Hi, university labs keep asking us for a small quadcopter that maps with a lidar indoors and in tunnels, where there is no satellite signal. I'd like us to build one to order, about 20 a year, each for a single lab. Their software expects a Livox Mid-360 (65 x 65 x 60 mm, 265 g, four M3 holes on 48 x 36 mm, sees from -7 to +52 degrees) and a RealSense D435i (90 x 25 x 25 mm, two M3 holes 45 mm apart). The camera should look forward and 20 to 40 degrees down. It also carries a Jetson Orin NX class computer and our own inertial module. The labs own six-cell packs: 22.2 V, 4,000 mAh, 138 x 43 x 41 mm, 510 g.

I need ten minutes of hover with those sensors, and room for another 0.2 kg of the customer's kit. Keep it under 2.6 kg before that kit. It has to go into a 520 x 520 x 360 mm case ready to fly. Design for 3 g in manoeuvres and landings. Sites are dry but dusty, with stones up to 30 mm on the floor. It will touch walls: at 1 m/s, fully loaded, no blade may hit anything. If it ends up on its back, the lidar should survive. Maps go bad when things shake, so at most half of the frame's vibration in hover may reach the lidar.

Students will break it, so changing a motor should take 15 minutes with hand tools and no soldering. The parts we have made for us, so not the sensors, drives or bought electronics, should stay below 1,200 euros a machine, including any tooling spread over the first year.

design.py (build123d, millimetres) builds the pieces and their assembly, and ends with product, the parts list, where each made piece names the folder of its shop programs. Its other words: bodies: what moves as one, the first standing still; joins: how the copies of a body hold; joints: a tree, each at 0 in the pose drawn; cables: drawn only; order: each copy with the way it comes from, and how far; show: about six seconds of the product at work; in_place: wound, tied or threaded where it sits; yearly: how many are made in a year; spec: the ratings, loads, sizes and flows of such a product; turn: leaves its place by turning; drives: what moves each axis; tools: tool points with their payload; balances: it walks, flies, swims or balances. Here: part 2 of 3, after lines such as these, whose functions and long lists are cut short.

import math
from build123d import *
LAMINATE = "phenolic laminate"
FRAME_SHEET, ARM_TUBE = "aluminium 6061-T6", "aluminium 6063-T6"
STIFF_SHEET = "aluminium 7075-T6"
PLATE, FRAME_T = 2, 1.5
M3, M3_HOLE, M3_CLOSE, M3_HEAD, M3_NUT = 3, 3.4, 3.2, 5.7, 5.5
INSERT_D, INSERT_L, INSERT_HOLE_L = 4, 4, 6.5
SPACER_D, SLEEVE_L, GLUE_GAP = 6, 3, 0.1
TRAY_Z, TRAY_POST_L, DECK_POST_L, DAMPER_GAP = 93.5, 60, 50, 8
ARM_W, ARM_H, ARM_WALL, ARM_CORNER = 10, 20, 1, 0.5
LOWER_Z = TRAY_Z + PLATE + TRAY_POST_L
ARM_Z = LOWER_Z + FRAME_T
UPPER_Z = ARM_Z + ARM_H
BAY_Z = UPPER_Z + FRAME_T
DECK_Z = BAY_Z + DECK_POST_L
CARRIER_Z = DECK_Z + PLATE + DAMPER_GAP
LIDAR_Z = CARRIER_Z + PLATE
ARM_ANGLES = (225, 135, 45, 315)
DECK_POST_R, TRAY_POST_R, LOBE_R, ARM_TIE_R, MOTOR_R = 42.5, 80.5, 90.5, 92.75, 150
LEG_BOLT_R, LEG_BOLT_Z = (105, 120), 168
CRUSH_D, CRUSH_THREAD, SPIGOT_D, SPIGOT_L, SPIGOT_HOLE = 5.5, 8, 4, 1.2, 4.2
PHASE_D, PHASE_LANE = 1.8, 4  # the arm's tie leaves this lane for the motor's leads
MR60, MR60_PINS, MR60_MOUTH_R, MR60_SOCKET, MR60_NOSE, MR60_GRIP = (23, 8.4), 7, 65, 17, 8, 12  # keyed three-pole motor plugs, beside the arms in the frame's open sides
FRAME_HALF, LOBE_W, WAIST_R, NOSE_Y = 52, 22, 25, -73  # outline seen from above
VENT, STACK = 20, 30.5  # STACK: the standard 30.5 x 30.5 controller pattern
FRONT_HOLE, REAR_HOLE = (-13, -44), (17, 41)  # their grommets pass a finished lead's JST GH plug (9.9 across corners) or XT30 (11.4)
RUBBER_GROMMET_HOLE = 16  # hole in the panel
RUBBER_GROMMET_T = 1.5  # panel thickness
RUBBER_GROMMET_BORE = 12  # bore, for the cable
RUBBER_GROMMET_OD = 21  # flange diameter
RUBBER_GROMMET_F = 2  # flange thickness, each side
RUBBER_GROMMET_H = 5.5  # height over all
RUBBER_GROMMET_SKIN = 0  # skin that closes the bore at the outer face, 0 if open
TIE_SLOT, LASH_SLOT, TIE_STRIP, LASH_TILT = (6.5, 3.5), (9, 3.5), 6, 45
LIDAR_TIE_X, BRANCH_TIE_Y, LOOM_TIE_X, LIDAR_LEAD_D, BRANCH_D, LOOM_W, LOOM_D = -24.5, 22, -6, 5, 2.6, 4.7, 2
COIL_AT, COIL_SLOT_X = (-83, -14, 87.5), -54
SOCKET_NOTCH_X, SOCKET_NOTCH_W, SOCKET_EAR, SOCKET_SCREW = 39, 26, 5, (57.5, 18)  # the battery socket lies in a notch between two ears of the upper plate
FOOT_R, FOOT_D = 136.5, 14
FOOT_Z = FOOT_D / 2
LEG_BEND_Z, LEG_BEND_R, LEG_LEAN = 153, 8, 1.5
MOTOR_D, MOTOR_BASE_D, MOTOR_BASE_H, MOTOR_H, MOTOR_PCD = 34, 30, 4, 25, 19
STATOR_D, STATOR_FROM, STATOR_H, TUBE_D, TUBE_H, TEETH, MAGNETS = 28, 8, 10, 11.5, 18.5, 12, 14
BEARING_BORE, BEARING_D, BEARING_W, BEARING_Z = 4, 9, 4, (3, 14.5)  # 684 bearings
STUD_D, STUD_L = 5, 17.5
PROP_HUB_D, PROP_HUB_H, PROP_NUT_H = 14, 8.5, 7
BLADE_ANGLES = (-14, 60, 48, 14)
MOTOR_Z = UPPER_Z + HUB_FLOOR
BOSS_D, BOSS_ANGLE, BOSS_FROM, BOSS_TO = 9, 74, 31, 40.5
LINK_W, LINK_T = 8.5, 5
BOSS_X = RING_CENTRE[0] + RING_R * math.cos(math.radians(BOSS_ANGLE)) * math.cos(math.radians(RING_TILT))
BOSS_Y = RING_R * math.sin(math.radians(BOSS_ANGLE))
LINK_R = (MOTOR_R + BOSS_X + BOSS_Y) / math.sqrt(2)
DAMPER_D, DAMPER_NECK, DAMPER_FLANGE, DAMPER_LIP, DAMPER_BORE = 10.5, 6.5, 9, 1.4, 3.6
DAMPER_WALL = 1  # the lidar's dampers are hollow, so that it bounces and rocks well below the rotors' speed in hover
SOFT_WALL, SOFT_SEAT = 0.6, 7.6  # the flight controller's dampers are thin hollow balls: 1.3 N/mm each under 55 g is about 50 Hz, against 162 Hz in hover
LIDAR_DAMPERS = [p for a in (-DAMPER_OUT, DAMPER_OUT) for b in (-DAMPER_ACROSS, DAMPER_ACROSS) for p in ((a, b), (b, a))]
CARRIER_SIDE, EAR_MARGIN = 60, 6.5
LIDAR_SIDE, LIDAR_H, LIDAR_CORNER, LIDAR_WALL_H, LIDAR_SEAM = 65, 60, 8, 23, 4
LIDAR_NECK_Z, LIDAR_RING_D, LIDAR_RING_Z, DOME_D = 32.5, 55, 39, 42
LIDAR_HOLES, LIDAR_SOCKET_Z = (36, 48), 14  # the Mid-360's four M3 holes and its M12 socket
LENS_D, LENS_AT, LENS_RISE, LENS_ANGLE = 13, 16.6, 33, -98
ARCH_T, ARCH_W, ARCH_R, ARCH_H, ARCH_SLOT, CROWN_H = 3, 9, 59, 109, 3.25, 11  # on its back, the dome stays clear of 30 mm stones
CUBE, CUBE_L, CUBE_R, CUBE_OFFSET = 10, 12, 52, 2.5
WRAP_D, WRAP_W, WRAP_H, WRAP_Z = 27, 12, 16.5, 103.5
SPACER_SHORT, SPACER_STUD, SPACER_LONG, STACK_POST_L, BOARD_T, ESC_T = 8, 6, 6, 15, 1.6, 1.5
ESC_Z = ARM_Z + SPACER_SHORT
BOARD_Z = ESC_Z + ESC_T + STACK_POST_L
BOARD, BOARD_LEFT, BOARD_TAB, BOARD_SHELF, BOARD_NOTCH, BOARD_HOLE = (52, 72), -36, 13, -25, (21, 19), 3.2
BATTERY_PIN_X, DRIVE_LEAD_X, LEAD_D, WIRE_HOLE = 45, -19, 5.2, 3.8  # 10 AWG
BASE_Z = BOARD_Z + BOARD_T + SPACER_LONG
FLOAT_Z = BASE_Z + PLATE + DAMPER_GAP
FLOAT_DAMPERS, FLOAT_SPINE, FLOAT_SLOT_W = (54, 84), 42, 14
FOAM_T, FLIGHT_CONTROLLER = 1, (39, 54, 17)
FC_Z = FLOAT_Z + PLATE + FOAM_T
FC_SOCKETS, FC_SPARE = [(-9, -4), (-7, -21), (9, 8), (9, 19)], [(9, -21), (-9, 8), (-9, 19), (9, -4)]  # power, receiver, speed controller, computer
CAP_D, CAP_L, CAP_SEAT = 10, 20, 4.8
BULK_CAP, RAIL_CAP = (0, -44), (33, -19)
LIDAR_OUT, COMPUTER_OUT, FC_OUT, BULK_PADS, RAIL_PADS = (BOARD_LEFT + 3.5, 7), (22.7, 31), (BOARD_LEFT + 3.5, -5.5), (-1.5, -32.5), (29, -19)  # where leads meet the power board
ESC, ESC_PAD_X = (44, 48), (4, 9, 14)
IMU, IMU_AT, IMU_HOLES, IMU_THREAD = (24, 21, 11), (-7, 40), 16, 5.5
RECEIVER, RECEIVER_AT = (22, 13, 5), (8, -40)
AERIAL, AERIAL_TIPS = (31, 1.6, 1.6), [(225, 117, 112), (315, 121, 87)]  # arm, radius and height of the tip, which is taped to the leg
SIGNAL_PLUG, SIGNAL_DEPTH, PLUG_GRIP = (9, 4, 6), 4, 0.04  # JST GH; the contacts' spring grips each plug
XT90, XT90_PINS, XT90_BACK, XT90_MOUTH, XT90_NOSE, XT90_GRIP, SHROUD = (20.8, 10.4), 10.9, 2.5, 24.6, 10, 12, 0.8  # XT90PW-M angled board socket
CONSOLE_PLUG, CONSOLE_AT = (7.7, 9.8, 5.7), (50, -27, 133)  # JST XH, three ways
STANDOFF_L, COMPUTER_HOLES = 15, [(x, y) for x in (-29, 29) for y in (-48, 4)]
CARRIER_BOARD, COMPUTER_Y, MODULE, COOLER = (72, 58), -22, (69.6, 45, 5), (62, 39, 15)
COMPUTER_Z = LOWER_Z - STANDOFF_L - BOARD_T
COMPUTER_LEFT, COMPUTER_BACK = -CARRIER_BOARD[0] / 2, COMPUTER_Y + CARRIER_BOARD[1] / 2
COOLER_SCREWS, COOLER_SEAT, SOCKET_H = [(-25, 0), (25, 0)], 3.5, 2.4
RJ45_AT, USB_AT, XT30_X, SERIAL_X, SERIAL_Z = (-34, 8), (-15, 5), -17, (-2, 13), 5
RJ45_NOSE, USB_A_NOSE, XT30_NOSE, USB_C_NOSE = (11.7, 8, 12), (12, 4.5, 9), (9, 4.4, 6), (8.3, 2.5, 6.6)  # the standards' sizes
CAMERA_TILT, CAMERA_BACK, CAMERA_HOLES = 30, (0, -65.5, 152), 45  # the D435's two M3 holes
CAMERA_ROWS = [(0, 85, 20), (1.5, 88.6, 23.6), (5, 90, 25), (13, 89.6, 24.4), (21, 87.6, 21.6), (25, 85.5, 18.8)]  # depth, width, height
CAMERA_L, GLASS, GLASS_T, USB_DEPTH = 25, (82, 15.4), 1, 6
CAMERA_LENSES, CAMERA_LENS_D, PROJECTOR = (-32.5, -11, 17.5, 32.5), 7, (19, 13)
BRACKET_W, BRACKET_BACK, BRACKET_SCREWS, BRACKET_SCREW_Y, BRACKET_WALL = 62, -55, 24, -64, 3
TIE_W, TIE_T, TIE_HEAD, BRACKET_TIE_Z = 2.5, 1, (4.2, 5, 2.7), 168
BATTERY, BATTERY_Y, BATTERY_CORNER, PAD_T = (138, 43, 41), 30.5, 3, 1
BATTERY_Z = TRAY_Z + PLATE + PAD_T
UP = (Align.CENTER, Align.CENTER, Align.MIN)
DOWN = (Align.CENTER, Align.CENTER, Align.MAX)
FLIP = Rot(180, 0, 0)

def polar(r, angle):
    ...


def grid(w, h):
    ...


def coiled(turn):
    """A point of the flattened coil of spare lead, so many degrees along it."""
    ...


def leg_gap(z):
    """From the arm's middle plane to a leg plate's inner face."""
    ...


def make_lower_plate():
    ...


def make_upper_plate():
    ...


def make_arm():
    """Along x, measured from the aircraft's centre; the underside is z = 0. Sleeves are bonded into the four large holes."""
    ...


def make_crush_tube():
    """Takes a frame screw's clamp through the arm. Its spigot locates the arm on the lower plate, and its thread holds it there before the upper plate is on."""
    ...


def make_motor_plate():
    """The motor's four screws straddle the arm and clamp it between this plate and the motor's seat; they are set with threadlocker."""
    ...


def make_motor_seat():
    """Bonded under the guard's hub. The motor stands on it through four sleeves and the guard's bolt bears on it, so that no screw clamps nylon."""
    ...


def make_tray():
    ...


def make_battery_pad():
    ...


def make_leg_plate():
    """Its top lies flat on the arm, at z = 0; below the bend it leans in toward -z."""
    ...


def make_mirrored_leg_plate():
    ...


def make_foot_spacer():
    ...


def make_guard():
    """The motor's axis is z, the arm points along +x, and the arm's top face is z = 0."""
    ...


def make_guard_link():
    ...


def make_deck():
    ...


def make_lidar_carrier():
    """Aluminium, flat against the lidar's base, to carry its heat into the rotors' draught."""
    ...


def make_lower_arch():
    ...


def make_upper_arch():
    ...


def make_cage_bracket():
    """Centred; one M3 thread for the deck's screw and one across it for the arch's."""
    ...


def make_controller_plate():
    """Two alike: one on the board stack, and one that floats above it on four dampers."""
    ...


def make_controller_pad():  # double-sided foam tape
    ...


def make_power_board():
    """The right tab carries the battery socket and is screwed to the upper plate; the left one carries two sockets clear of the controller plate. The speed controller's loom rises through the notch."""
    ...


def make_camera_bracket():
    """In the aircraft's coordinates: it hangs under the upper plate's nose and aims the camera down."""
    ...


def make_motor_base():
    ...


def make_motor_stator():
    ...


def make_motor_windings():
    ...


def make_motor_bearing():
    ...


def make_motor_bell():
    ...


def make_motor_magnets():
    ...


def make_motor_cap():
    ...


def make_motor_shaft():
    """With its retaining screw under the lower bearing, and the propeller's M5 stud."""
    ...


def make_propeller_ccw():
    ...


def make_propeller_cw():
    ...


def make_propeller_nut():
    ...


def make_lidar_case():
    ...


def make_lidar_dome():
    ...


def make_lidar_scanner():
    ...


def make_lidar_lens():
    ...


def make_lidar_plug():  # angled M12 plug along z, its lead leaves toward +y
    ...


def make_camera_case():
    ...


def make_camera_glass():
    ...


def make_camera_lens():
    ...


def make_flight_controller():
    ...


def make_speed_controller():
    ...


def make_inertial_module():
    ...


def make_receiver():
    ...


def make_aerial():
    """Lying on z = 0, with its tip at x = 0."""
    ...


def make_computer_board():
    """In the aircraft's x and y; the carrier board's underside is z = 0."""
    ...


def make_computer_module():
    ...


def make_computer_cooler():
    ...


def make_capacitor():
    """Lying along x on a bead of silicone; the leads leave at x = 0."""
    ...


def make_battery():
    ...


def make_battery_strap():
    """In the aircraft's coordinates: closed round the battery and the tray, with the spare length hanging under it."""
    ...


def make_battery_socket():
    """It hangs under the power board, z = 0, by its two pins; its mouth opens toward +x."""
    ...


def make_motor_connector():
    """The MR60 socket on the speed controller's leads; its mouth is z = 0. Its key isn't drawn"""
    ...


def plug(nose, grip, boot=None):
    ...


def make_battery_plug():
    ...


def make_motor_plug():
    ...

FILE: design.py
def make_console_plug():
    """Its leads enter at x = 0."""
    with BuildPart() as part:
        Box(*CONSOLE_PLUG, align=(Align.MIN, Align.CENTER, Align.CENTER))
        with Locations((CONSOLE_PLUG[0], 0)):
            with GridLocations(0, 2.5, 1, 3):
                Box(8, 1.2, 1.2, mode=Mode.SUBTRACT)
    return part.part


def make_signal_plug():
    return plug((*SIGNAL_PLUG[:2], SIGNAL_DEPTH), (*SIGNAL_PLUG[:2], SIGNAL_PLUG[2] - SIGNAL_DEPTH))


def make_ethernet_plug():
    return plug(RJ45_NOSE, (12.5, 9.5, 9), (5, 5))


def make_usb_a_plug():
    return plug(USB_A_NOSE, (15, 7.5, 14), (4.5, 5))


def make_computer_plug():
    return plug(XT30_NOSE, (10.2, 5.2, 8))


def make_usb_c_plug():
    with BuildPart() as part:
        with BuildSketch():
            RectangleRounded(12, 6.5, 2)
        extrude(amount=13)
        with Locations((0, 0, 13)):
            Cone(3.2, 2.6, 11, align=UP)
        with BuildSketch():
            SlotOverall(USB_C_NOSE[0] + PLUG_GRIP, USB_C_NOSE[1] + PLUG_GRIP)
        extrude(amount=-USB_C_NOSE[2])
    return part.part


# ======== Bought: dampers, tape, ties, posts and fasteners
def damping_ball(wall, seat_d):
    """A hollow ball between two bored necks; the lower plate's top face is z = 0."""
    neck, lip, bore, seat, ball = DAMPER_NECK / 2, DAMPER_FLANGE / 2, DAMPER_BORE / 2, seat_d / 2, DAMPER_D / 2
    low, high, middle = -PLATE - DAMPER_LIP, DAMPER_GAP + PLATE + DAMPER_LIP, DAMPER_GAP / 2
    with BuildPart() as damper:
        with BuildSketch(Plane.XZ):
            with BuildLine():
                for end, face, under, way in ((low, -PLATE, 0, 1), (high, DAMPER_GAP + PLATE, DAMPER_GAP, -1)):
                    Polyline((seat, under), (neck, under), (neck, face), (lip, face), (lip, end + way * 0.8), (neck, end), (bore, end), (bore, under + way * wall), (seat - wall / 2, under + way * wall))
                ThreePointArc((seat, 0), (ball, middle), (seat, DAMPER_GAP))
                ThreePointArc((seat - wall / 2, wall), (ball - wall, middle), (seat - wall / 2, DAMPER_GAP - wall))
            make_face()
        revolve(axis=Axis.Z)
    return damper.part


def make_damper():
    return damping_ball(DAMPER_WALL, DAMPER_FLANGE)


def make_controller_damper():
    return damping_ball(SOFT_WALL, SOFT_SEAT)


def make_rubber_grommet_grommet():
    with BuildPart() as grommet:
        with Locations((0, 0, RUBBER_GROMMET_F / 2), (0, 0, -RUBBER_GROMMET_T - RUBBER_GROMMET_F / 2)):
            Cylinder(RUBBER_GROMMET_OD / 2, RUBBER_GROMMET_F)
        fillet(grommet.edges(), 0.4 * RUBBER_GROMMET_F)
        with Locations((0, 0, -RUBBER_GROMMET_T / 2)):
            Cylinder(RUBBER_GROMMET_HOLE / 2, RUBBER_GROMMET_T)  # the groove that the panel sits in
        with Locations((0, 0, RUBBER_GROMMET_F - RUBBER_GROMMET_SKIN)):
            Cylinder(RUBBER_GROMMET_BORE / 2, RUBBER_GROMMET_H - RUBBER_GROMMET_SKIN, align=(Align.CENTER, Align.CENTER, Align.MAX), mode=Mode.SUBTRACT)
        rims = grommet.edges().filter_by(GeomType.CIRCLE).filter_by(lambda e: abs(e.radius - RUBBER_GROMMET_BORE / 2) < 0.01).sort_by(Axis.Z)
        fillet(rims[:1] if RUBBER_GROMMET_SKIN else rims, 0.2 * RUBBER_GROMMET_F)
    return grommet.part


def make_crown_tape():
    """Wound round the arches' crossing; the deck's top face is z = 0."""
    arches = [place * piece for place, piece in zip(ARCHES, (make_lower_arch(), make_upper_arch()))]
    with BuildPart() as tape:
        for plane, drop in ((Plane.XZ, 0), (Plane.YZ, 0.6)):  # turns that cross between the ribs
            with BuildSketch(plane):
                with Locations((0, WRAP_Z - drop)):
                    RectangleRounded(WRAP_D - 4, WRAP_H, 6)
            extrude(amount=WRAP_W / 2, both=True)
        for place in ARCHES:  # turns round each rib
            with BuildSketch(Plane(place * Pos(0, ARCH_H - CROWN_H / 2, ARCH_T / 2) * Rot(0, 90, 0))):
                RectangleRounded(ARCH_T + 4.4, CROWN_H + 3.4, 2.6)
            extrude(amount=WRAP_D / 2, both=True)
        add(arches, mode=Mode.SUBTRACT)
        with Locations((0, 0, ARCH_H - CROWN_H / 2)):
            Box(2 * ARCH_T, 2 * ARCH_T, CROWN_H, mode=Mode.SUBTRACT)
    return tape.part


def cable_tie(width, height):
    """Closed round a rectangle in the yz plane that stands on z = 0, with its head on top."""
    with BuildPart() as tie:
        with BuildSketch(Plane.YZ):
            with Locations((0, height / 2)):
                RectangleRounded(width + 2 * TIE_T, height + 2 * TIE_T, TIE_T)
                Rectangle(width, height, mode=Mode.SUBTRACT)
        extrude(amount=TIE_W / 2, both=True)
        with Locations((0, (TIE_HEAD[1] - width) / 2, height + TIE_T - 0.1)):
            Box(*TIE_HEAD, align=UP)
    return tie.part


def lashing(strip, thick, width, lead):
    """A tie that goes slantwise round a strip of plate, centred on z = 0, and round an upright lead, width along x and lead along y, at its +y edge."""
    flat, wide = ((size / math.cos(math.radians(LASH_TILT)) + TIE_W) / 2 for size in (thick, width))
    slant = Plane(Rot(0, LASH_TILT, 0) * Plane.YZ.location)
    with BuildPart() as tie:
        for reach, mode in ((TIE_T, Mode.ADD), (0, Mode.SUBTRACT)):
            with BuildSketch(slant):
                Polygon((-strip, -flat), (0, -wide), (lead, -wide), (lead, wide), (0, wide), (-strip, flat), align=None)
                offset(amount=reach)
            extrude(amount=TIE_W / 2, both=True, mode=mode)
        with Locations(slant.location * Pos(lead / 2, wide + TIE_T - 0.1)):
            Box(TIE_HEAD[1], TIE_HEAD[2], TIE_HEAD[0], align=(Align.CENTER, Align.MIN, Align.CENTER))
    return tie.part


def make_arm_tie():
    return cable_tie(ARM_W + PHASE_LANE, ARM_H)


def make_lead_tie():
    return lashing(TIE_STRIP, FRAME_T, LIDAR_LEAD_D, LIDAR_LEAD_D)


def make_loom_tie():
    return lashing(2 * EAR_MARGIN - FLOAT_SLOT_W / 2, PLATE, LOOM_W, LOOM_D)


def make_branch_tie():
    return cable_tie(TIE_STRIP, FRAME_T + BRANCH_D)


def make_bracket_tie():
    return cable_tie(BRACKET_BACK - NOSE_Y, BAY_Z - BRACKET_TIE_Z)


def make_lidar_tie():
    return cable_tie(TIE_STRIP + LIDAR_LEAD_D, LIDAR_LEAD_D)


def make_coil_tie():
    """In the aircraft's x and z: round the turns of the spare USB lead and the tray's rim."""
    top, rim = coiled(360), TRAY_Z + PLATE
    corners = [(top.X, top.Z), (top.X + top.Z - rim, rim), (COIL_SLOT_X - TIE_SLOT[1] / 2, rim)]
    with BuildPart() as tie:
        for reach, mode in ((PLATE + TIE_T, Mode.ADD), (PLATE, Mode.SUBTRACT)):
            with BuildSketch(Plane.XZ):
                Polygon(*corners, align=None)
                offset(amount=reach)
            extrude(amount=TIE_W / 2, both=True, mode=mode)
        with Locations((corners[2][0] - 4, 0, TRAY_Z)):
            Box(5, 4.2, 3.6, align=DOWN)
    return tie.part


def post(length, depth, across_flats=None):
    with BuildPart() as part:
        with BuildSketch():
            RegularPolygon(across_flats / 2, 6, major_radius=False) if across_flats else Circle(SPACER_D / 2)
        extrude(amount=length)
        with Locations((0, 0, 0), (0, 0, length)):
            Hole(M3 / 2, depth)
    return part.part


def make_tray_post():
    return post(TRAY_POST_L, 8, 5)


def make_deck_post():
    """Two flats at its foot take a spanner"""
    blank = post(DECK_POST_L, 8)
    with BuildPart() as part:
        add(blank)
        with Locations((0, 0, 1)):
            with GridLocations(0, 5 + SPACER_D, 1, 2):
                Box(SPACER_D, SPACER_D, 5, align=UP, mode=Mode.SUBTRACT)
    return part.part


def make_computer_standoff():
    return post(STANDOFF_L, 6, 5)


def make_stack_post():
    return post(STACK_POST_L, STACK_POST_L, 5)


def sleeve(outside, bore, length, align=UP):
    with BuildPart() as part:
        Cylinder(outside / 2, length, align=align)
        Hole(bore / 2)
    return part.part


def make_short_spacer():
    """Its stud passes up through the speed controller into the stack post."""
    with BuildPart() as part:
        with BuildSketch():
            RegularPolygon(2.5, 6, major_radius=False)
        extrude(amount=SPACER_SHORT)
        Cylinder(M3 / 2, SPACER_SHORT + SPACER_STUD, align=UP)
        Hole(M3 / 2, SPACER_STUD)
    return part.part


def make_short_sleeve():
    return sleeve(SPACER_D, M3_CLOSE, SLEEVE_L)


def make_leg_sleeve():
    """Takes a leg bolt's clamp across the arm, and spreads a landing's load over the tube's walls."""
    return sleeve(SPACER_D, M3_CLOSE, ARM_W)


def make_long_spacer():
    return sleeve(SPACER_D, BOARD_HOLE, SPACER_LONG)


def make_insert():
    return sleeve(INSERT_D, M3, INSERT_L, DOWN)


def screw(length, button=True):
    """ISO 7380 or ISO 4762, M3."""
    r, height, key = (M3_HEAD / 2, 1.65, 2) if button else (2.75, 3, 2.5)
    with BuildPart() as part:
        with BuildSketch(Plane.XZ):
            with BuildLine():
                Polyline((r - 0.3 if not button else 1.3, height), (0, height), (0, -length), (M3 / 2 - 0.35, -length), (M3 / 2, 0.35 - length), (M3 / 2, 0), (r, 0), (r, 0.25 if button else height - 0.3))
                RadiusArc((r, 0.25), (1.3, height), -2.9) if button else Line((r, height - 0.3), (r - 0.3, height))
            make_face()
        revolve(axis=Axis.Z)
        with BuildSketch(Plane.XY.offset(height)):
            RegularPolygon(key / 2, 6, major_radius=False)
        extrude(amount=-0.6 * height, mode=Mode.SUBTRACT)
    return part.part


def make_lock_nut():
    """ISO 10511, M3."""
    with BuildPart() as part:
        Cylinder(3.2, 2.4, align=UP)
        chamfer(part.edges().filter_by(GeomType.CIRCLE), 0.45)
        with BuildSketch():
            RegularPolygon(M3_NUT / 2, 6, major_radius=False)
        extrude(amount=2.4, mode=Mode.INTERSECT)
        Cylinder(2.6, 4, align=UP)
        fillet(part.edges().group_by(Axis.Z)[-1], 0.5)
        Hole(M3 / 2)
    return part.part


# ======== Places
MOTOR_SCREWS = [polar(MOTOR_PCD / 2, a) for a in (45, 135, 225, 315)]
IMU_SCREWS = [(IMU_AT[0] + s * IMU_HOLES / 2, IMU_AT[1]) for s in (-1, 1)]
SOCKET_SCREWS = [(SOCKET_SCREW[0], s * SOCKET_SCREW[1]) for s in (-1, 1)]
GROMMETS = [(*REAR_HOLE, ARM_Z), (*REAR_HOLE, BAY_Z), (*FRONT_HOLE, BAY_Z)]
TIE_SLOT_OUT, FLOAT_EDGE = FRAME_HALF - TIE_STRIP - TIE_SLOT[1] / 2, FLOAT_DAMPERS[1] / 2 + EAR_MARGIN
BRACKET_POINTS = [(s * BRACKET_SCREWS / 2, BRACKET_SCREW_Y) for s in (-1, 1)]
ARMS = [Rot(0, 0, a) for a in ARM_ANGLES]
MOTORS = [arm * Pos(MOTOR_R, 0, MOTOR_Z) for arm in ARMS]
PROPS = [Pos(*polar(MOTOR_R, a), MOTOR_Z + MOTOR_H) * Rot(0, 0, turn) for a, turn in zip(ARM_ANGLES, BLADE_ANGLES)]
BOSSES = [arm * Pos(MOTOR_R + BOSS_X, s * BOSS_Y, UPPER_Z + BOSS_TO) for arm in ARMS for s in (-1, 1)]
FRONT_SIDES = [1 if a in (135, 225) else -1 for a in ARM_ANGLES]  # the legs' bolts go in from the front
PLUG_SIDES = [1 if a in (135, 315) else -1 for a in ARM_ANGLES]  # the motors' plugs lie in the left and right openings of the frame
CUBE_SIDES = [1 if a > 180 else -1 for a in ARM_ANGLES]  # all four brackets stand on the +x side of their ribs
CUBES = [arm * Pos(CUBE_R, s * (ARCH_T + CUBE) / 2, DECK_Z + PLATE + CUBE / 2) for arm, s in zip(ARMS, CUBE_SIDES)]
CUBE_MOUTHS = [Pos(x, 0, 0) * Rot(a, 0, 0) * Pos(0, 0, CUBE / 2) for x, a in ((-CUBE_OFFSET, 0), (CUBE_OFFSET, 90), (-CUBE_OFFSET, 180), (CUBE_OFFSET, 270))]
ARCHES = [Rot(0, 0, a) * Rot(90, 0, 0) * Pos(0, 0, -ARCH_T / 2) for a in (45, 135)]
CAMERA = Plane(CAMERA_BACK, x_dir=(1, 0, 0), z_dir=(0, -math.cos(math.radians(CAMERA_TILT)), -math.sin(math.radians(CAMERA_TILT))))
LENS = Pos(0, 0, LIDAR_RING_Z) * Rot(0, 0, LENS_ANGLE) * Rot(0, 90 - LENS_RISE, 0) * Pos(0, 0, LENS_AT)
USB_SOCKET = Plane((-CAMERA_ROWS[2][1] / 2 - 0.1, 0, USB_DEPTH), x_dir=(0, 1, 0), z_dir=(-1, 0, 0))
toward = lambda at, way: Plane(at, x_dir=(0, 1, 0) if way[0] else (1, 0, 0), z_dir=way).location
XT90_SOCKET, BATTERY_SOCKET = toward((XT90_MOUTH, 0, -XT90[1] / 2), (1, 0, 0)), Pos(BATTERY_PIN_X, 0, BOARD_Z)
MOTOR_PLUGS = [arm * toward((MR60_MOUTH_R, s * (ARM_W + MR60[0]) / 2, ARM_Z + MR60[1] / 2), (1, 0, 0)) for arm, s in zip(ARMS, PLUG_SIDES)]
ESC_SOCKET = toward((ESC[0] / 2, 0, ESC_T + 2.8), (1, 0, 0))
IMU_SOCKET = toward((IMU[0] / 2, 0, 7.5), (1, 0, 0))
RJ45_SOCKET, USB_A_SOCKET = (toward((COMPUTER_LEFT, *at), (-1, 0, 0)) for at in (RJ45_AT, USB_AT))
XT30_SOCKET, *SERIAL_SOCKETS = (toward((x, COMPUTER_BACK, SERIAL_Z), (0, 1, 0)) for x in (XT30_X, *SERIAL_X))
COMPUTER, LIDAR = Pos(0, 0, COMPUTER_Z), Pos(0, 0, LIDAR_Z)
SIGNAL_PLUGS = [*[Pos(x, y, FC_Z + FLIGHT_CONTROLLER[2]) for x, y in FC_SOCKETS], Pos(0, 0, ESC_Z) * ESC_SOCKET, Pos(*IMU_AT, ARM_Z) * IMU_SOCKET, *[COMPUTER * s for s in SERIAL_SOCKETS]]
AERIALS = [Rot(0, 0, a) * Pos(r, leg_gap(z), z) * Rot(90 - LEG_LEAN, 0, 0) for a, r, z in AERIAL_TIPS]


def leg_face(arm, side, r, z):
    """On a leg plate's outer face, with +z pointing away from the arm."""
    return arm * Pos(r, side * (leg_gap(z + M3_NUT / 4) + PLATE), z) * Rot(-90 * side, 0, 0)


if __name__ == "__main__":
    arm_tube, motor_plate, leg_plate, mirrored_leg_plate, foot_spacer = make_arm(), make_motor_plate(), make_leg_plate(), make_mirrored_leg_plate(), make_foot_spacer()
    guard, link, cube, controller_plate, damper = make_guard(), make_guard_link(), make_cage_bracket(), make_controller_plate(), make_damper()
    base, stator, windings, bearing = make_motor_base(), make_motor_stator(), make_motor_windings(), make_motor_bearing()
    bell, magnets, cap, shaft = make_motor_bell(), make_motor_magnets(), make_motor_cap(), make_motor_shaft()
    ccw, cw, prop_nut, camera_lens, signal_plug, capacitor = make_propeller_ccw(), make_propeller_cw(), make_propeller_nut(), make_camera_lens(), make_signal_plug(), make_capacitor()
    tray_post, deck_post, standoff, short_spacer, long_spacer = make_tray_post(), make_deck_post(), make_computer_standoff(), make_short_spacer(), make_long_spacer()
    arm_tie, bracket_tie, insert, lock_nut, stack_post = make_arm_tie(), make_bracket_tie(), make_insert(), make_lock_nut(), make_stack_post()
    crush_tube, connector, motor_plug, grommet = make_crush_tube(), make_motor_connector(), make_motor_plug(), make_rubber_grommet_grommet()
    motor_seat, short_sleeve, leg_sleeve, soft_damper = make_motor_seat(), make_short_sleeve(), make_leg_sleeve(), make_controller_damper()
    m3 = {length: screw(length) for length in (6, 8, 10, 12, 20, 30)}
    cap_screw, nylon_screw, aerial = screw(10, button=False), screw(16, button=False), make_aerial()
    assembly = Compound(children=[
        Pos(0, 0, LOWER_Z) * make_lower_plate(),  # Lower plate-1
        Pos(0, 0, UPPER_Z) * make_upper_plate(),  # Upper plate-1
        *[arm * Pos(0, 0, ARM_Z) * arm_tube for arm in ARMS],  # Arm
        *[arm * Pos(r, 0, ARM_Z) * crush_tube for arm in ARMS for r in (DECK_POST_R, TRAY_POST_R)],  # Crush tube
        *[arm * Pos(r, ARM_W / 2, LEG_BOLT_Z) * Rot(90, 0, 0) * leg_sleeve for arm in ARMS for r in LEG_BOLT_R],  # Leg sleeve
        *[place * connector for place in MOTOR_PLUGS],  # Motor connector
        *[place * motor_plug for place in MOTOR_PLUGS],  # Motor plug
        *[Pos(at) * grommet for at in GROMMETS],  # Grommet
        *[arm * Pos(ARM_TIE_R, s * PHASE_LANE / 2, ARM_Z) * Rot(0, 0, 90 - 90 * s) * arm_tie for arm, s in zip(ARMS, PLUG_SIDES)],  # Arm tie
        *[arm * Pos(DECK_POST_R, 0, BAY_Z) * deck_post for arm in ARMS],  # Deck post
        *[arm * Pos(TRAY_POST_R, 0, TRAY_Z + PLATE) * tray_post for arm in ARMS],  # Tray post
        *[arm * Pos(DECK_POST_R, 0, LOWER_Z) * FLIP * m3[30] for arm in ARMS],  # Inner frame screw
        *[arm * Pos(TRAY_POST_R, 0, BAY_Z) * m3[30] for arm in ARMS],  # Outer frame screw
        Pos(0, 0, TRAY_Z) * make_tray(),  # Tray-1
        *[arm * Pos(TRAY_POST_R, 0, TRAY_Z) * FLIP * m3[8] for arm in ARMS],  # Tray screw
        Pos(0, BATTERY_Y, TRAY_Z + PLATE) * make_battery_pad(),  # Battery pad-1
        Pos(0, BATTERY_Y, BATTERY_Z) * make_battery(),  # Battery-1
        Pos(0, 0, 0) * make_battery_strap(),  # Battery strap-1
        *[arm * Pos(FOOT_R, -ARM_W / 2, FOOT_Z) * Rot(90, 0, 0) * leg_plate for arm in ARMS],  # Leg plate
        *[arm * Pos(FOOT_R, ARM_W / 2, FOOT_Z) * Rot(90, 0, 0) * mirrored_leg_plate for arm in ARMS],  # Mirrored leg plate
        *[arm * Pos(FOOT_R, 0, FOOT_Z) * Rot(90, 0, 0) * foot_spacer for arm in ARMS],  # Foot spacer
        *[leg_face(arm, s, r, LEG_BOLT_Z) * m3[20] for arm, s in zip(ARMS, FRONT_SIDES) for r in LEG_BOLT_R],  # Leg bolt
        *[leg_face(arm, -s, r, LEG_BOLT_Z) * lock_nut for arm, s in zip(ARMS, FRONT_SIDES) for r in LEG_BOLT_R],  # Leg nut
        *[leg_face(arm, s, FOOT_R, FOOT_Z) * m3[12] for arm, s in zip(ARMS, FRONT_SIDES)],  # Foot bolt
        *[leg_face(arm, -s, FOOT_R, FOOT_Z) * lock_nut for arm, s in zip(ARMS, FRONT_SIDES)],  # Foot nut
        *[arm * Pos(MOTOR_R, 0, LOWER_Z) * motor_plate for arm in ARMS],  # Motor plate
        *[arm * Pos(MOTOR_R, 0, UPPER_Z) * guard for arm in ARMS],  # Guard
        *[arm * Pos(MOTOR_R, 0, UPPER_Z) * motor_seat for arm in ARMS],  # Motor seat
        *[arm * Pos(MOTOR_R + x, y, UPPER_Z + FRAME_T) * short_sleeve for arm in ARMS for x, y in MOTOR_SCREWS],  # Motor sleeve
        *[arm * Pos(MOTOR_R, 0, UPPER_Z + FRAME_T) * m3[30] for arm in ARMS],  # Guard bolt
        *[arm * Pos(MOTOR_R, 0, LOWER_Z) * FLIP * lock_nut for arm in ARMS],  # Guard nut
        *[boss * insert for boss in BOSSES],  # Guard insert
        *[Rot(0, 0, a) * Pos(0, LINK_R, UPPER_Z + BOSS_TO) * link for a in (0, 90, 180, 270)],  # Guard link
        *[boss * Pos(0, 0, LINK_T) * cap_screw for boss in BOSSES],  # Link screw
        *[motor * base for motor in MOTORS],  # Motor base
        *[motor * stator for motor in MOTORS],  # Motor stator
        *[motor * windings for motor in MOTORS],  # Motor windings
        *[motor * Pos(0, 0, z) * bearing for motor in MOTORS for z in BEARING_Z],  # Motor bearing
        *[motor * bell for motor in MOTORS],  # Motor bell
        *[motor * magnets for motor in MOTORS],  # Motor magnets
        *[motor * cap for motor in MOTORS],  # Motor cap
        *[motor * shaft for motor in MOTORS],  # Motor shaft
        *[arm * Pos(MOTOR_R + x, y, LOWER_Z) * FLIP * m3[30] for arm in ARMS for x, y in MOTOR_SCREWS],  # Motor screw
        *[place * ccw for place in PROPS[0::2]],  # Propeller CCW
        *[place * cw for place in PROPS[1::2]],  # Propeller CW
        *[place * Pos(0, 0, PROP_HUB_H) * prop_nut for place in PROPS],  # Propeller nut
        Pos(0, 0, DECK_Z) * make_deck(),  # Deck-1
        *[arm * Pos(DECK_POST_R, 0, DECK_Z + PLATE) * m3[8] for arm in ARMS],  # Deck screw
        *[place * cube for place in CUBES],  # Cage bracket
        *[place * Pos(-CUBE_OFFSET, 0, -CUBE / 2 - PLATE) * FLIP * m3[8] for place in CUBES],  # Cage bracket screw
        Pos(0, 0, DECK_Z + PLATE) * ARCHES[0] * make_lower_arch(),  # Lower arch-1
        Pos(0, 0, DECK_Z + PLATE) * ARCHES[1] * make_upper_arch(),  # Upper arch-1
        *[place * Pos(CUBE_OFFSET, -s * (CUBE / 2 + ARCH_T), 0) * Rot(90 * s, 0, 0) * m3[10] for place, s in zip(CUBES, CUBE_SIDES)],  # Arch screw
        Pos(0, 0, DECK_Z + PLATE) * make_crown_tape(),  # Crown tape-1
        *[Pos(x, y, DECK_Z + PLATE) * damper for x, y in LIDAR_DAMPERS],  # Lidar damper
        Pos(0, 0, CARRIER_Z) * make_lidar_carrier(),  # Lidar carrier-1
        LIDAR * make_lidar_case(),  # Lidar case-1
        LIDAR * make_lidar_dome(),  # Lidar dome-1
        LIDAR * make_lidar_scanner(),  # Lidar scanner-1
        LIDAR * LENS * make_lidar_lens(),  # Lidar lens-1
        *[Pos(x, y, CARRIER_Z) * FLIP * m3[6] for x, y in grid(*LIDAR_HOLES)],  # Lidar screw
        LIDAR * Pos(0, LIDAR_SIDE / 2 + 3, LIDAR_SOCKET_Z) * Rot(-90, 0, 0) * make_lidar_plug(),  # Lidar plug-1
        Pos(LIDAR_TIE_X, FRAME_HALF + (LIDAR_LEAD_D - TIE_STRIP) / 2, ARM_Z - LIDAR_LEAD_D) * make_lidar_tie(),  # Lidar tie-1
        Pos(0, FRAME_HALF, UPPER_Z + FRAME_T / 2) * make_lead_tie(),  # Lead tie-1
        Pos(TIE_STRIP / 2 - FRAME_HALF, BRANCH_TIE_Y, UPPER_Z) * Rot(0, 0, 90) * make_branch_tie(),  # Branch tie-1
        Pos(LOOM_TIE_X, -FLOAT_EDGE, FLOAT_Z + PLATE / 2) * Rot(0, 0, 180) * make_loom_tie(),  # Loom tie-1
        Pos(0, COIL_AT[1], 0) * make_coil_tie(),  # Coil tie-1
        Pos(0, 0, 0) * make_camera_bracket(),  # Camera bracket-1
        *[Pos(x, y, UPPER_Z) * insert for x, y in BRACKET_POINTS],  # Bracket insert
        *[Pos(x, y, BAY_Z) * m3[6] for x, y in BRACKET_POINTS],  # Bracket screw
        *[Pos(s * CAMERA_HOLES / 2, (NOSE_Y + BRACKET_BACK) / 2, BRACKET_TIE_Z) * bracket_tie for s in (-1, 1)],  # Bracket tie
        CAMERA.location * make_camera_case(),  # Camera case-1
        CAMERA.location * Pos(0, 0, CAMERA_L - GLASS_T) * make_camera_glass(),  # Camera glass-1
        *[CAMERA.location * Pos(x, 0, CAMERA_L - GLASS_T) * camera_lens for x in CAMERA_LENSES],  # Camera lens

        *[CAMERA.location * Pos(s * CAMERA_HOLES / 2, 0, -BRACKET_WALL) * FLIP * m3[6] for s in (-1, 1)],  # Camera screw
        CAMERA.location * USB_SOCKET.location * make_usb_c_plug(),  # Camera plug-1
        *[Pos(x, y, ARM_Z) * short_spacer for x, y in grid(STACK, STACK)],  # Short spacer
        *[Pos(x, y, ESC_Z + ESC_T) * stack_post for x, y in grid(STACK, STACK)],  # Stack post
        Pos(0, 0, BOARD_Z) * make_power_board(),  # Power board-1
        *[Pos(x, y, BOARD_Z + BOARD_T) * long_spacer for x, y in grid(STACK, STACK)],  # Long spacer
        *[Pos(0, 0, z) * controller_plate for z in (BASE_Z, FLOAT_Z)],  # Controller plate
        *[Pos(x, y, BASE_Z + PLATE) * nylon_screw for x, y in grid(STACK, STACK)],  # Stack screw
        *[Pos(x, y, BASE_Z + PLATE) * soft_damper for x, y in grid(*FLOAT_DAMPERS)],  # Controller damper
        Pos(0, 0, FLOAT_Z + PLATE) * make_controller_pad(),  # Controller pad-1
        Pos(0, 0, FC_Z) * make_flight_controller(),  # Flight controller-1
        Pos(*BULK_CAP, BASE_Z) * FLIP * capacitor,  # Bulk capacitor-1
        Pos(*RAIL_CAP, BOARD_Z + BOARD_T) * capacitor,  # Rail capacitor-1
        Pos(0, 0, ESC_Z) * make_speed_controller(),  # Speed controller-1
        *[Pos(x, y, LOWER_Z) * FLIP * m3[6] for x, y in grid(STACK, STACK)],  # Speed controller bolt
        Pos(*IMU_AT, ARM_Z) * make_inertial_module(),  # Inertial module-1
        *[Pos(x, y, LOWER_Z) * FLIP * m3[6] for x, y in IMU_SCREWS],  # Inertial module screw
        Pos(*RECEIVER_AT, ARM_Z) * make_receiver(),  # Receiver-1
        *[place * aerial for place in AERIALS],  # Aerial
        BATTERY_SOCKET * make_battery_socket(),  # Battery socket-1
        *[Pos(x, y, BAY_Z) * short_sleeve for x, y in SOCKET_SCREWS],  # Socket spacer
        *[Pos(x, y, BOARD_Z + BOARD_T) * m3[12] for x, y in SOCKET_SCREWS],  # Socket screw
        *[Pos(x, y, UPPER_Z) * FLIP * lock_nut for x, y in SOCKET_SCREWS],  # Socket nut
        BATTERY_SOCKET * XT90_SOCKET * make_battery_plug(),  # Battery plug-1
        *[Pos(x, y, LOWER_Z - STANDOFF_L) * standoff for x, y in COMPUTER_HOLES],  # Computer standoff
        *[Pos(x, y, ARM_Z) * m3[6] for x, y in COMPUTER_HOLES],  # Standoff screw
        COMPUTER * make_computer_board(),  # Computer board-1
        COMPUTER * Pos(0, COMPUTER_Y, 0) * make_computer_module(),  # Computer module-1
        COMPUTER * Pos(0, COMPUTER_Y, -MODULE[2]) * make_computer_cooler(),  # Computer cooler-1
        *[COMPUTER * Pos(x, COMPUTER_Y + y, -MODULE[2] - COOLER_SEAT) * FLIP * m3[10] for x, y in COOLER_SCREWS],  # Cooler screw
        *[COMPUTER * Pos(x, y, 0) * FLIP * m3[6] for x, y in COMPUTER_HOLES],  # Computer screw
        COMPUTER * RJ45_SOCKET * make_ethernet_plug(),  # Ethernet plug-1
        COMPUTER * USB_A_SOCKET * make_usb_a_plug(),  # USB plug-1
        COMPUTER * XT30_SOCKET * make_computer_plug(),  # Computer plug-1
        Pos(CONSOLE_AT) * make_console_plug(),  # Console plug-1
        *[place * signal_plug for place in SIGNAL_PLUGS],  # Signal plug
    ])


# ======== The product
def copies(name, first, last=None):
    return [f"{name}-{k}" for k in (range(first, last + 1) if last else range(1, first + 1))]


def made(folder, material, finish):
    return {"folder": folder, "material": material, "finish": finish}


def bought(name, material, finish, grams, **more):
    return {"bought": name, "material": material, "finish": finish, "grams": grams, **more}


def tapped(x, y, z0, z1):
    return {"male": False, "d": M3, "pitch": 0.5, "from": [x, y, z0], "to": [x, y, z1]}


def both_ends(length, depth):
    return [tapped(0, 0, 0, depth), tapped(0, 0, length, length - depth)]


def put(names, way=(0, 0, 1), travel=40):
    return {"put": [names] if isinstance(names, str) else names, "from": list(way), "travel": travel}


def root(aerial):
    """Where an aerial's lead joins it."""
    return (aerial * Pos(-AERIAL[0], 0, AERIAL[2] / 2)).position


def headings(points):
    steps = [(Vector(b) - Vector(a)).normalized() for a, b in zip(points, points[1:])]
    return [(a + b).normalized() for a, b in zip(steps[:1] + steps, steps + steps[-1:])]


def cable(d, finish, *points):
    """A lead on the frame, running smoothly through its points."""
    return {"d": d, "finish": finish, "through": [["frame", list(p), list(way)] for p, way in zip(points, headings(points))]}


def loom(d, colours, spread, *points, fan=1):
    """Wires side by side, each one spread further than the last, and fan times that at the start; the row turns with the bends."""
    rows = [Vector(spread)]
    for way in headings(points):
        rows.append((rows[-1] - way * rows[-1].dot(way)).normalized() * rows[-1].length)
    rows[1] = Vector(spread) * fan
    return [cable(d, f"{colour} plastic", *[Vector(p) + row * (k - (len(colours) - 1) / 2) for p, row in zip(points, rows[1:])]) for k, colour in enumerate(colours)]


def phase_wires(angle, side):
    """From the motor along the arm's top, over the leg and through the tie to its plug; and from the socket round the arm's inner end to the speed controller's pads."""
    sx, sy = (math.copysign(1, v) for v in polar(1, angle))
    at = lambda r, across, z: Vector(r, across * side, z).rotate(Axis.Z, angle)
    start, level, lane, wires = MOTOR_Z + MOTOR_BASE_H / 2, ARM_Z + MR60[1] / 2, ARM_W / 2 + PHASE_LANE - PHASE_D / 2, []
    for k in (-1, 0, 1):
        y, pin, pad = 2 * k, (ARM_W + MR60[0]) / 2 + k * MR60_PINS, ESC_PAD_X[k + 1]
        wires.append(cable(PHASE_D, "black rubber", at(MOTOR_R - MOTOR_BASE_D / 2, y, start), at(129, y, start - 0.8), at(121, y + 1, UPPER_Z + 1.5), at(113, y + 5, UPPER_Z + 1.1 - 0.3 * k), at(104, lane + 0.3 + 0.4 * k, 175.5 - y),
                           at(96, lane, 170 - y), at(ARM_TIE_R - 2, lane, 167.5 - y), at(85, (lane + pin) / 2, 163.5 - k), at(MR60_MOUTH_R + MR60_GRIP + 2, pin - 0.4 * (k + 1), level), at(MR60_MOUTH_R + MR60_GRIP, pin, level)))
        wires.append(cable(PHASE_D, "black rubber", at(MR60_MOUTH_R - MR60_SOCKET, pin, level), at(44, pin - 0.7 * (k + 1), level + 0.6), at(36, 10 + 3.5 * k, 167 - y), at(31, 2.5, 171.5 - y), (sx * 17, sy * 22, 172 - y),
                           (sx * (pad + 1.5), sy * (ESC[1] / 2 - 2), ESC_Z + ESC_T + 3.5 - k), (sx * pad, sy * (ESC[1] / 2 - 2), ESC_Z + ESC_T + 0.5)))
    return wires


CARBON, STEEL, BLACK = "#232427 plastic", "stainless steel", "black plastic"
MOTOR = "brushless outrunner motor 2810, 900 KV, 25.2 V 35 A, shaft M5"
MID_360 = "lidar Livox Mid-360 with its brushless scanner motor, 12 V 6.5 W"
D435 = "depth camera Intel RealSense D435i, USB 5 V 2 W"
DAMPER = "silicone damping ball 10.5 x 8, for 6.5 mm holes in 2 mm plates"
TIE = "cable tie 2.5 x 100, nylon, 80 N"
SHORT_SLEEVE = "aluminium round spacer M3 x 3, plain, outside 6"
BUTTON_HEADS = {6: ["Lidar screw", "Bracket screw", "Camera screw", "Inertial module screw", "Standoff screw", "Computer screw", "Speed controller bolt"], 8: ["Tray screw", "Deck screw", "Cage bracket screw"],
                10: ["Arch screw", "Cooler screw"], 12: ["Foot bolt", "Socket screw"], 20: ["Leg bolt"], 30: ["Inner frame screw", "Outer frame screw", "Guard bolt", "Motor screw"]}
ROTORS = ["front right", "rear right", "rear left", "front left"]
PROPELLERS = ["Propeller CCW-1", "Propeller CW-1", "Propeller CCW-2", "Propeller CW-2"]
PLUG_END, PLUG_Z, JST_Z = BATTERY_PIN_X + XT90_MOUTH + XT90_GRIP, BOARD_Z - XT90[1] / 2, BOARD_Z + BOARD_T + 2.1
BELOW, FC_TOP, BOARD_TOP = (0, 0, -1), FC_Z + FLIGHT_CONTROLLER[2] + SIGNAL_PLUG[2] - SIGNAL_DEPTH, BOARD_Z + BOARD_T


def leg_steps(k):
    side = lambda s: tuple(Vector(0, s).rotate(Axis.Z, ARM_ANGLES[k]))
    front, back = side(FRONT_SIDES[k]), side(-FRONT_SIDES[k])
    return [put(f"Leg plate-{k + 1}", side(-1), 20), put(f"Foot spacer-{k + 1}", side(1), 20), put(f"Mirrored leg plate-{k + 1}", side(1), 20),
            put([*copies("Leg bolt", 2 * k + 1, 2 * k + 2), f"Foot bolt-{k + 1}"], front, 25), put([*copies("Leg nut", 2 * k + 1, 2 * k + 2), f"Foot nut-{k + 1}"], back, 15)]


def motor_unit(n):
    return [f"Motor {part}-{n}" for part in ("base", "stator", "windings", "bell", "magnets", "cap", "shaft")] + copies("Motor bearing", 2 * n - 1, 2 * n)


product = {
    "name": "Research quadcopter with lidar",
    "yearly": 20,
    "balances": True,
    "pieces": {
        **{name: made(name.lower().replace(" ", "_"), LAMINATE, CARBON) for name in ("Tray", "Guard link", "Deck", "Controller plate")},
        **{name: made(name.lower().replace(" ", "_"), FRAME_SHEET, "black anodised") for name in ("Lower plate", "Upper plate")},
        **{name: made(name.lower().replace(" ", "_"), STIFF_SHEET, "black anodised") for name in ("Motor plate", "Motor seat", "Leg plate", "Mirrored leg plate", "Lower arch", "Upper arch")},
        "Arm": made("arm", ARM_TUBE, "black anodised"),
        "Lidar carrier": made("lidar_carrier", "aluminium 6061-T6", "black anodised"),
        "Crush tube": {**made("crush_tube", "aluminium 6061-T6", "aluminium"), "threads": [tapped(0, 0, -SPIGOT_L, CRUSH_THREAD)]},
        "Guard": made("guard", "PA12", "gloss black paint"),
        "Camera bracket": made("camera_bracket", "PA12", "#3a3c3e plastic"),
        "Foot spacer": made("foot_spacer", "PA12", BLACK),
        "Cage bracket": made("cage_bracket", "aluminium 6061-T6", "aluminium"),
        "Battery pad": made("battery_pad", "rubber", "black rubber"),
        "Controller pad": made("controller_pad", "foam", "black rubber"),
        "Power board": made("power_board", "FR4", BLACK),
        "Motor base": bought(MOTOR, "aluminium 7075", "black anodised", 8, threads=[tapped(x, y, 0, MOTOR_BASE_H) for x, y in MOTOR_SCREWS]),
        "Motor stator": bought(MOTOR, "silicon steel", "blackened steel", 17),
        "Motor windings": bought(MOTOR, "copper", "copper", 11),
        "Motor bearing": bought(MOTOR, "bearing steel", "steel", 1),
        "Motor bell": bought(MOTOR, "steel", "black paint", 11),
        "Motor magnets": bought(MOTOR, "neodymium", "nickel", 9),
        "Motor cap": bought(MOTOR, "aluminium 7075", "brass", 4),
        "Motor shaft": bought(MOTOR, "steel", STEEL, 5, threads=[{"male": True, "d": STUD_D, "pitch": 0.8, "from": [0, 0, MOTOR_H + PROP_HUB_H - 2], "to": [0, 0, MOTOR_H + STUD_L]}]),
        "Propeller CCW": bought("three-blade propeller 7.5 x 3.7, anticlockwise, bore 5", "glass-filled nylon", "#4a4b4d plastic", 9),
        "Propeller CW": bought("three-blade propeller 7.5 x 3.7, clockwise, bore 5", "glass-filled nylon", "#4a4b4d plastic", 9),
        "Propeller nut": bought("flanged nylon-insert lock nut M5, DIN 6926", "steel", "zinc steel", 2, threads=[{"male": False, "d": STUD_D, "pitch": 0.8, "from": [0, 0, 0], "to": [0, 0, PROP_NUT_H]}]),
        "Lidar case": bought(MID_360, "aluminium", "#d5d8de paint", 222, threads=[*[tapped(x, y, 0, 5) for x, y in grid(*LIDAR_HOLES)],
                             {"male": True, "d": 12, "pitch": 1, "from": [0, LIDAR_SIDE / 2 + 2, LIDAR_SOCKET_Z], "to": [0, LIDAR_SIDE / 2 + 10, LIDAR_SOCKET_Z]}]),
        "Lidar dome": bought(MID_360, "glass", "#14324e clear plastic", 8),
        "Lidar scanner": bought(MID_360, "aluminium", "#10202c paint", 34),
        "Lidar lens": bought(MID_360, "glass", "#b5d2c6 plastic", 1),
        "Lidar plug": bought("angled M12 plug, 12 pins, moulded on the lidar's three-way lead", "PVC and brass", BLACK, 18, threads=[{"male": False, "d": 12, "pitch": 1, "from": [0, 0, 0], "to": [0, 0, 7]}]),
        "Camera case": bought(D435, "aluminium", "#e4e2dd paint", 67, threads=[tapped(s * CAMERA_HOLES / 2, 0, 0, 4) for s in (-1, 1)]),
        "Camera glass": bought(D435, "glass", "#12261f plastic", 3),
        "Camera lens": bought(D435, "glass", "#7f9490 plastic", 0.08),
        "Camera plug": bought("USB 3 lead, 0.6 m: its type C end", "PVC", BLACK, 4),
        "Computer board": bought("compact carrier board for Jetson Orin NX, with drive, 12 V 5 W", "FR4", "#15181a plastic", 45, threads=[tapped(x, COMPUTER_Y + y, -SOCKET_H, BOARD_T) for x, y in COOLER_SCREWS]),
        "Computer module": bought("computer module Jetson Orin NX, 12 V 20 W", "FR4", "#17301f plastic", 22),
        "Computer cooler": bought("heat sink with fan for Jetson Orin NX, 5 V 1 W", "aluminium", "black anodised", 60),
        "Flight controller": bought("flight controller, Pixhawk 6C Mini class, analogue power port, 5 V 2 W", "aluminium", "#34373d paint", 42),
        "Speed controller": bought("four-channel brushless speed controller, 4 x 55 A, 25.2 V, with current limit and stall cut-out, 30.5 mm pattern", "FR4 and aluminium", "#1b1b1d plastic", 24),
        "Inertial module": bought("MEMS inertial measurement unit, serial, 5 V 0.5 W", "aluminium", "aluminium", 14, threads=[tapped(s * IMU_HOLES / 2, 0, 0, IMU_THREAD) for s in (-1, 1)]),
        "Receiver": bought("radio receiver 2.4 GHz in heat-shrink, 5 V 0.5 W", "FR4", BLACK, 3),
        "Aerial": bought("quarter-wave whip aerial 2.4 GHz in heat-shrink, on 1.1 mm coaxial lead", "copper", BLACK, 0.3),
        "Bulk capacitor": bought("electrolytic capacitor 680 uF 35 V, low ESR, 10 x 20", "aluminium", BLACK, 3),
        "Rail capacitor": bought("electrolytic capacitor 470 uF 50 V, low ESR, 10 x 20", "aluminium", "#b5707f plastic", 3),
        "Battery": bought("lithium polymer battery pack 6S, 22.2 V 4000 mAh 25C, 50C in bursts, with balance lead", "lithium polymer", "#262833 plastic", 510),
        "Battery strap": bought("hook-and-loop battery strap 20 x 400", "fabric", "#1e1f24 plastic", 7, flexible=True),
        "Battery socket": bought("XT90PW-M angled board connector, 90 A", "nylon and brass", BLACK, 12),
        "Battery plug": bought("XT90-S anti-spark plug, 90 A, on the battery's leads", "nylon and brass", BLACK, 9),
        "Motor connector": bought("MR60 three-pole socket, keyed, 30 A and 60 A peak", "nylon and brass", BLACK, 4),
        "Motor plug": bought("MR60 three-pole plug, keyed, 30 A and 60 A peak", "nylon and brass", BLACK, 3.5),
        "Console plug": bought("JST XH plug, three ways, on the computer's serial console lead", "nylon", "white plastic", 0.3),
        "Grommet": bought("rubber grommet for a 16 mm hole, 16 x 12, 1.5 mm panel", "rubber", "black rubber", 1.38, flexible=True),
        "Ethernet plug": bought("RJ45 plug with boot", "PC", "white plastic", 3),
        "USB plug": bought("USB 3 lead, 0.6 m: its type A end", "PVC", BLACK, 6),
        "Computer plug": bought("XT30 plug, 15 A", "nylon and brass", "#e0a020 plastic", 1),
        "Signal plug": bought("JST GH plug, keyed, 1 A", "nylon", "white plastic", 0.2),
        "Lidar damper": bought(DAMPER + ", hollow, 40 Shore A", "silicone", "#6cc4ea rubber", 0.7),
        "Controller damper": bought(DAMPER + ", thin-walled, 30 Shore A", "silicone", "#6cc4ea rubber", 0.4),
        "Crown tape": bought("self-adhesive fabric harness tape, 12 mm, wound", "fabric", "#45454d rubber", 2),
        **{name: bought(TIE, "pa66", BLACK, 0.3, flexible=True) for name in ("Arm tie", "Bracket tie", "Lidar tie", "Lead tie", "Branch tie", "Loom tie", "Coil tie")},
        "Tray post": bought("hexagon standoff M3 x 60, female-female, 5 across flats, brass", "brass", "brass", 10, threads=both_ends(TRAY_POST_L, 8)),
        "Deck post": bought("round aluminium standoff M3 x 50, female-female, outside 6, with spanner flats", "aluminium", "black anodised", 3.5, threads=both_ends(DECK_POST_L, 8)),
        "Computer standoff": bought("hexagon standoff M3 x 15, female-female, 5 across flats, aluminium", "aluminium", "black anodised", 0.7, threads=both_ends(STANDOFF_L, 6)),
        "Stack post": bought("hexagon standoff M3 x 15, threaded through, 5 across flats, aluminium", "aluminium", "black anodised", 0.6, threads=[tapped(0, 0, 0, STACK_POST_L)]),
        "Short spacer": bought("male-female hexagon standoff M3 x 8 + 6, 5 across flats, aluminium", "aluminium", "black anodised", 0.5,
                               threads=[tapped(0, 0, 0, SPACER_STUD), {**tapped(0, 0, SPACER_SHORT + 0.75, SPACER_SHORT + SPACER_STUD), "male": True}]),
        **{name: bought(SHORT_SLEEVE, "aluminium", "aluminium", 0.16) for name in ("Motor sleeve", "Socket spacer")},
        "Leg sleeve": bought("aluminium round spacer M3 x 10, plain, outside 6", "aluminium", "aluminium", 0.55),
        "Stack screw": bought("nylon socket cap screw M3 x 16", "nylon", "white plastic", 0.2, threads=[{**tapped(0, 0, 0, -16), "male": True}]),
        "Long spacer": bought("round spacer M3 x 6, bore 3.2, outside 6, nylon", "nylon", "white plastic", 0.14),
        # every screw that has no lock nut is set with medium threadlocker
        **{name: {"bought": f"ISO7380 M3x{length}", "finish": STEEL} for length, names in BUTTON_HEADS.items() for name in names},
        "Link screw": {"bought": "ISO4762 M3x10", "finish": STEEL},
        **{name: {"bought": "ISO10511 M3", "finish": STEEL} for name in ("Guard nut", "Leg nut", "Foot nut", "Socket nut")},
        **{name: {"bought": "INSERT M3x4"} for name in ("Guard insert", "Bracket insert")},
    },
    "bodies": {
        "frame": ["Lower plate-1"],
        **{f"{name} rotor": [*[f"Motor {part}-{k + 1}" for part in ("bell", "magnets", "cap", "shaft")], PROPELLERS[k], f"Propeller nut-{k + 1}"] for k, name in enumerate(ROTORS)},
        "scanner": ["Lidar scanner-1", "Lidar lens-1"],
    },
    "joins": [
        # epoxy holds the sleeves in the arms, and the seats and their sleeves in the guards
        *[[tube, f"Arm-{k // 2 + 1}", "glue"] for name in ("Crush tube", "Leg sleeve") for k, tube in enumerate(copies(name, 8))],
        *[[f"Motor seat-{n}", f"Guard-{n}", "glue"] for n in (1, 2, 3, 4)], *[[tube, f"Guard-{k // 4 + 1}", "glue"] for k, tube in enumerate(copies("Motor sleeve", 16))],
        ["Battery socket-1", "Power board-1", "solder"], *[[spacer, "Power board-1", "glue"] for spacer in copies("Socket spacer", 2)],
        *[[grommet, "Lower plate-1" if z == ARM_Z else "Upper plate-1", "snap"] for grommet, (x, y, z) in zip(copies("Grommet", 3), GROMMETS)],
        ["Lidar tie-1", "Lower plate-1", "tie"], ["Lead tie-1", "Upper plate-1", "tie"], ["Branch tie-1", "Upper plate-1", "tie"], ["Loom tie-1", "Controller plate-2", "tie"], ["Coil tie-1", "Tray-1", "tie"],
        # the inserts are knurled and melted in
        *[[insert, f"Guard-{k // 2 + 1}", "press"] for k, insert in enumerate(copies("Guard insert", 8))],
        *[[insert, "Camera bracket-1", "press"] for insert in copies("Bracket insert", 2)],
        *[[damper, plate, "snap"] for damper in copies("Lidar damper", 8) for plate in ("Deck-1", "Lidar carrier-1")],
        *[[damper, plate, "snap"] for damper in copies("Controller damper", 4) for plate in copies("Controller plate", 2)],
        # pads, receiver, aerials and tape are self-adhesive; the motors' sockets lie on double-sided tape, and the capacitors in a dab of silicone
        *[[f"Motor connector-{n}", name, "glue"] for n in (1, 2, 3, 4) for name in ("Lower plate-1", f"Arm-{n}")],
        ["Controller pad-1", "Controller plate-2", "glue"], ["Flight controller-1", "Controller pad-1", "glue"], ["Receiver-1", "Lower plate-1", "glue"],
        ["Aerial-1", "Mirrored leg plate-1", "glue"], ["Aerial-2", "Mirrored leg plate-4", "glue"],
        ["Bulk capacitor-1", "Controller plate-1", "glue"], ["Rail capacitor-1", "Power board-1", "glue"], ["Battery pad-1", "Tray-1", "glue"],
        ["Battery strap-1", "Battery-1", "tie"], ["Battery strap-1", "Tray-1", "tie"], ["Crown tape-1", "Lower arch-1", "glue"], ["Crown tape-1", "Upper arch-1", "glue"],
        *[[f"Arm tie-{n}", f"Arm-{n}", "tie"] for n in (1, 2, 3, 4)], *[[tie, "Camera bracket-1", "tie"] for tie in copies("Bracket tie", 2)],
        # the plugs hold by their contacts' springs, and the Ethernet and signal plugs by a latch as well, which isn't drawn
        ["Camera plug-1", "Camera case-1", "press"], ["Battery plug-1", "Battery socket-1", "press"], *[[f"Motor plug-{n}", f"Motor connector-{n}", "press"] for n in (1, 2, 3, 4)],
        *[[name, "Computer board-1", "press"] for name in ("Ethernet plug-1", "USB plug-1", "Computer plug-1", *copies("Signal plug", 7, 8))],
        *[[name, "Flight controller-1", "press"] for name in copies("Signal plug", 4)], ["Signal plug-5", "Speed controller-1", "press"], ["Signal plug-6", "Inertial module-1", "press"],
    ],
    "joints": [
        *[{"name": name, "type": "hinge", "on": "frame", "moves": f"{name} rotor", "at": [*polar(MOTOR_R, angle), MOTOR_Z + TUBE_H / 2], "axis": [0, 0, 1]} for name, angle in zip(ROTORS, ARM_ANGLES)],
        {"name": "scan", "type": "hinge", "on": "frame", "moves": "scanner", "at": [0, 0, LIDAR_Z + LIDAR_NECK_Z], "axis": [0, 0, 1]},
    ],
    # 900 rpm/V gives 0.0106 N m/A. Hover takes 0.076 N m at 9,700 rpm; the flight controller allows 16,000 rpm, which is 0.21 N m, 20 A and 16 N a rotor.
    # The speed controller limits each 35 A motor to 25 A, or 0.26 N m, as it speeds up.
    "drives": [
        *[{"joint": name, "by": [f"Motor base-{k + 1}", f"Motor shaft-{k + 1}"], "rated": 0.12, "peak": 0.26, "speed": 96000} for k, name in enumerate(ROTORS)],
        {"joint": "scan", "by": ["Lidar case-1", "Lidar scanner-1"], "rated": 0.005, "peak": 0.01, "speed": 3600},
    ],
    "tools": [{"on": "Tray-1", "at": [0, 0, TRAY_Z], "payload_kg": 0.2}],
    # Rails:
    #   22.2 V (25.2 V full), 19 A in hover, 77 A at full thrust, 100 A for tenths of a second: battery (100 A, 200 A in bursts), 10 AWG, XT90 (90 A, the isolator),
    #     the power board's fast 125 A fuse and shunt, 10 AWG links, speed controller. The socket is soldered into the board, so no unfused wire runs in the frame.
    #   12 V 2.5 A behind a 3 A fuse: power board, 20 AWG and XT30, computer with its fan
    #   12 V 1.5 A behind a 2 A fuse: power board, JST GH with two pins to each pole, the power branch of the M12 lead, lidar with its scanner motor
    #   5.2 V 1.5 A behind a 2 A fuse: power board, JST GH lead to the flight controller's analogue power port, which takes 4.9 to 5.5 V (supply, supply, current, voltage, return, return), and from there the receiver
    #   5 V from the computer: USB to the depth camera, JST GH lead to the inertial module
    # The computer module takes its supply through its edge socket on the carrier board.
    # The three converters limit their own current, which guards the thin leads.
    # Each motor: one 55 A channel of the speed controller, set to 25 A and to cut a stalled rotor, three thin-walled 18 AWG wires, an MR60 plug; no encoder and no brake but the controller's own.
    # Lidar: Ethernet to the computer. Computer: serial to the flight controller. Flight controller: four DShot lines and their return to the speed controller.
    # Nothing cuts a rail in flight when the pack sags: the 5.2 V holds down to 7 V. The flight controller reads the pack (11 V and 75 A to the volt), warns, and lands at 21 V.
    # After ten seconds below both 18 V and 5 A, when the rotors are at rest, the power board switches its three converters off.
    # Stop: the transmitter's kill switch, through the receiver and the flight controller, cuts all four channels.
    # The two JST GH plugs in the power board's sockets and the pack's balance lead aren't drawn
    "cables": [
        *[wire for angle, side in zip(ARM_ANGLES, PLUG_SIDES) for wire in phase_wires(angle, side)],
        # battery to its plug, in black braid; power board to the speed controller
        *loom(LEAD_D, ["black", "black"], (0, LEAD_D + 0.4, 0), (PLUG_END, 0, PLUG_Z), (90, 1, PLUG_Z - 1.5), (98, 7, 168), (96, 15, 159), (85, 21, 153.5), (78, 26, 146), (76, BATTERY_Y, 135), (BATTERY[0] / 2, BATTERY_Y, 128),
              fan=XT90_PINS / (LEAD_D + 0.4)),
        *loom(LEAD_D, ["red", "black"], (0, XT90_PINS, 0), (DRIVE_LEAD_X, 0, BOARD_Z), (DRIVE_LEAD_X, 0, ESC_Z + ESC_T + 0.5)),
        # the two capacitors' leads
        cable(0.8, "red plastic", (BULK_CAP[0], BULK_CAP[1] - 2.5, BASE_Z - CAP_SEAT), (-2.8, -45, 184.4), (-4.2, -40, 185.4), (-4.2, -35, 185.2), (BULK_PADS[0] - 2.3, BULK_PADS[1], BOARD_TOP)),
        cable(0.8, BLACK, (BULK_CAP[0], BULK_CAP[1] + 2.5, BASE_Z - CAP_SEAT), (-2, -40, 184.7), (-2, -37, 185.6), (-0.4, -34, 185.1), (BULK_PADS[0] + 2.3, BULK_PADS[1], BOARD_TOP)),
        *loom(0.8, ["red", "black"], (0, 4.6, 0), (*RAIL_CAP, BOARD_TOP + CAP_SEAT), (RAIL_PADS[0] + 1.2, RAIL_PADS[1], BOARD_TOP + 3.4), (*RAIL_PADS, BOARD_TOP)),
        # flight controller: supply and monitor in a sleeve, receiver, speed controller, computer
        cable(BRANCH_D, BLACK, (*FC_SOCKETS[0], FC_TOP), (-13, -4, FC_TOP + 4), (-22, -4.5, 223), (-34, -5, 209), (-44, FC_OUT[1], 195), (-43, FC_OUT[1], 187.5), (BOARD_LEFT, FC_OUT[1], JST_Z)),
        *loom(1.1, ["red", "orange", "white", "black"], (1.2, 0, 0), (*FC_SOCKETS[1], FC_TOP), (-7, -24, FC_TOP + 3.5), (-6.5, -34, 222), (LOOM_TIE_X, -47, 210), (LOOM_TIE_X, -FLOAT_EDGE - LOOM_D / 2, FLOAT_Z + PLATE / 2), (-7, -52, 191),
              (-10, -48.5, 184), (FRONT_HOLE[0] + 1, FRONT_HOLE[1] - 1, UPPER_Z), (-12, -42, 167), (-9, -40, 161.5), (RECEIVER_AT[0] - RECEIVER[0] / 2, RECEIVER_AT[1], ARM_Z + 3)),
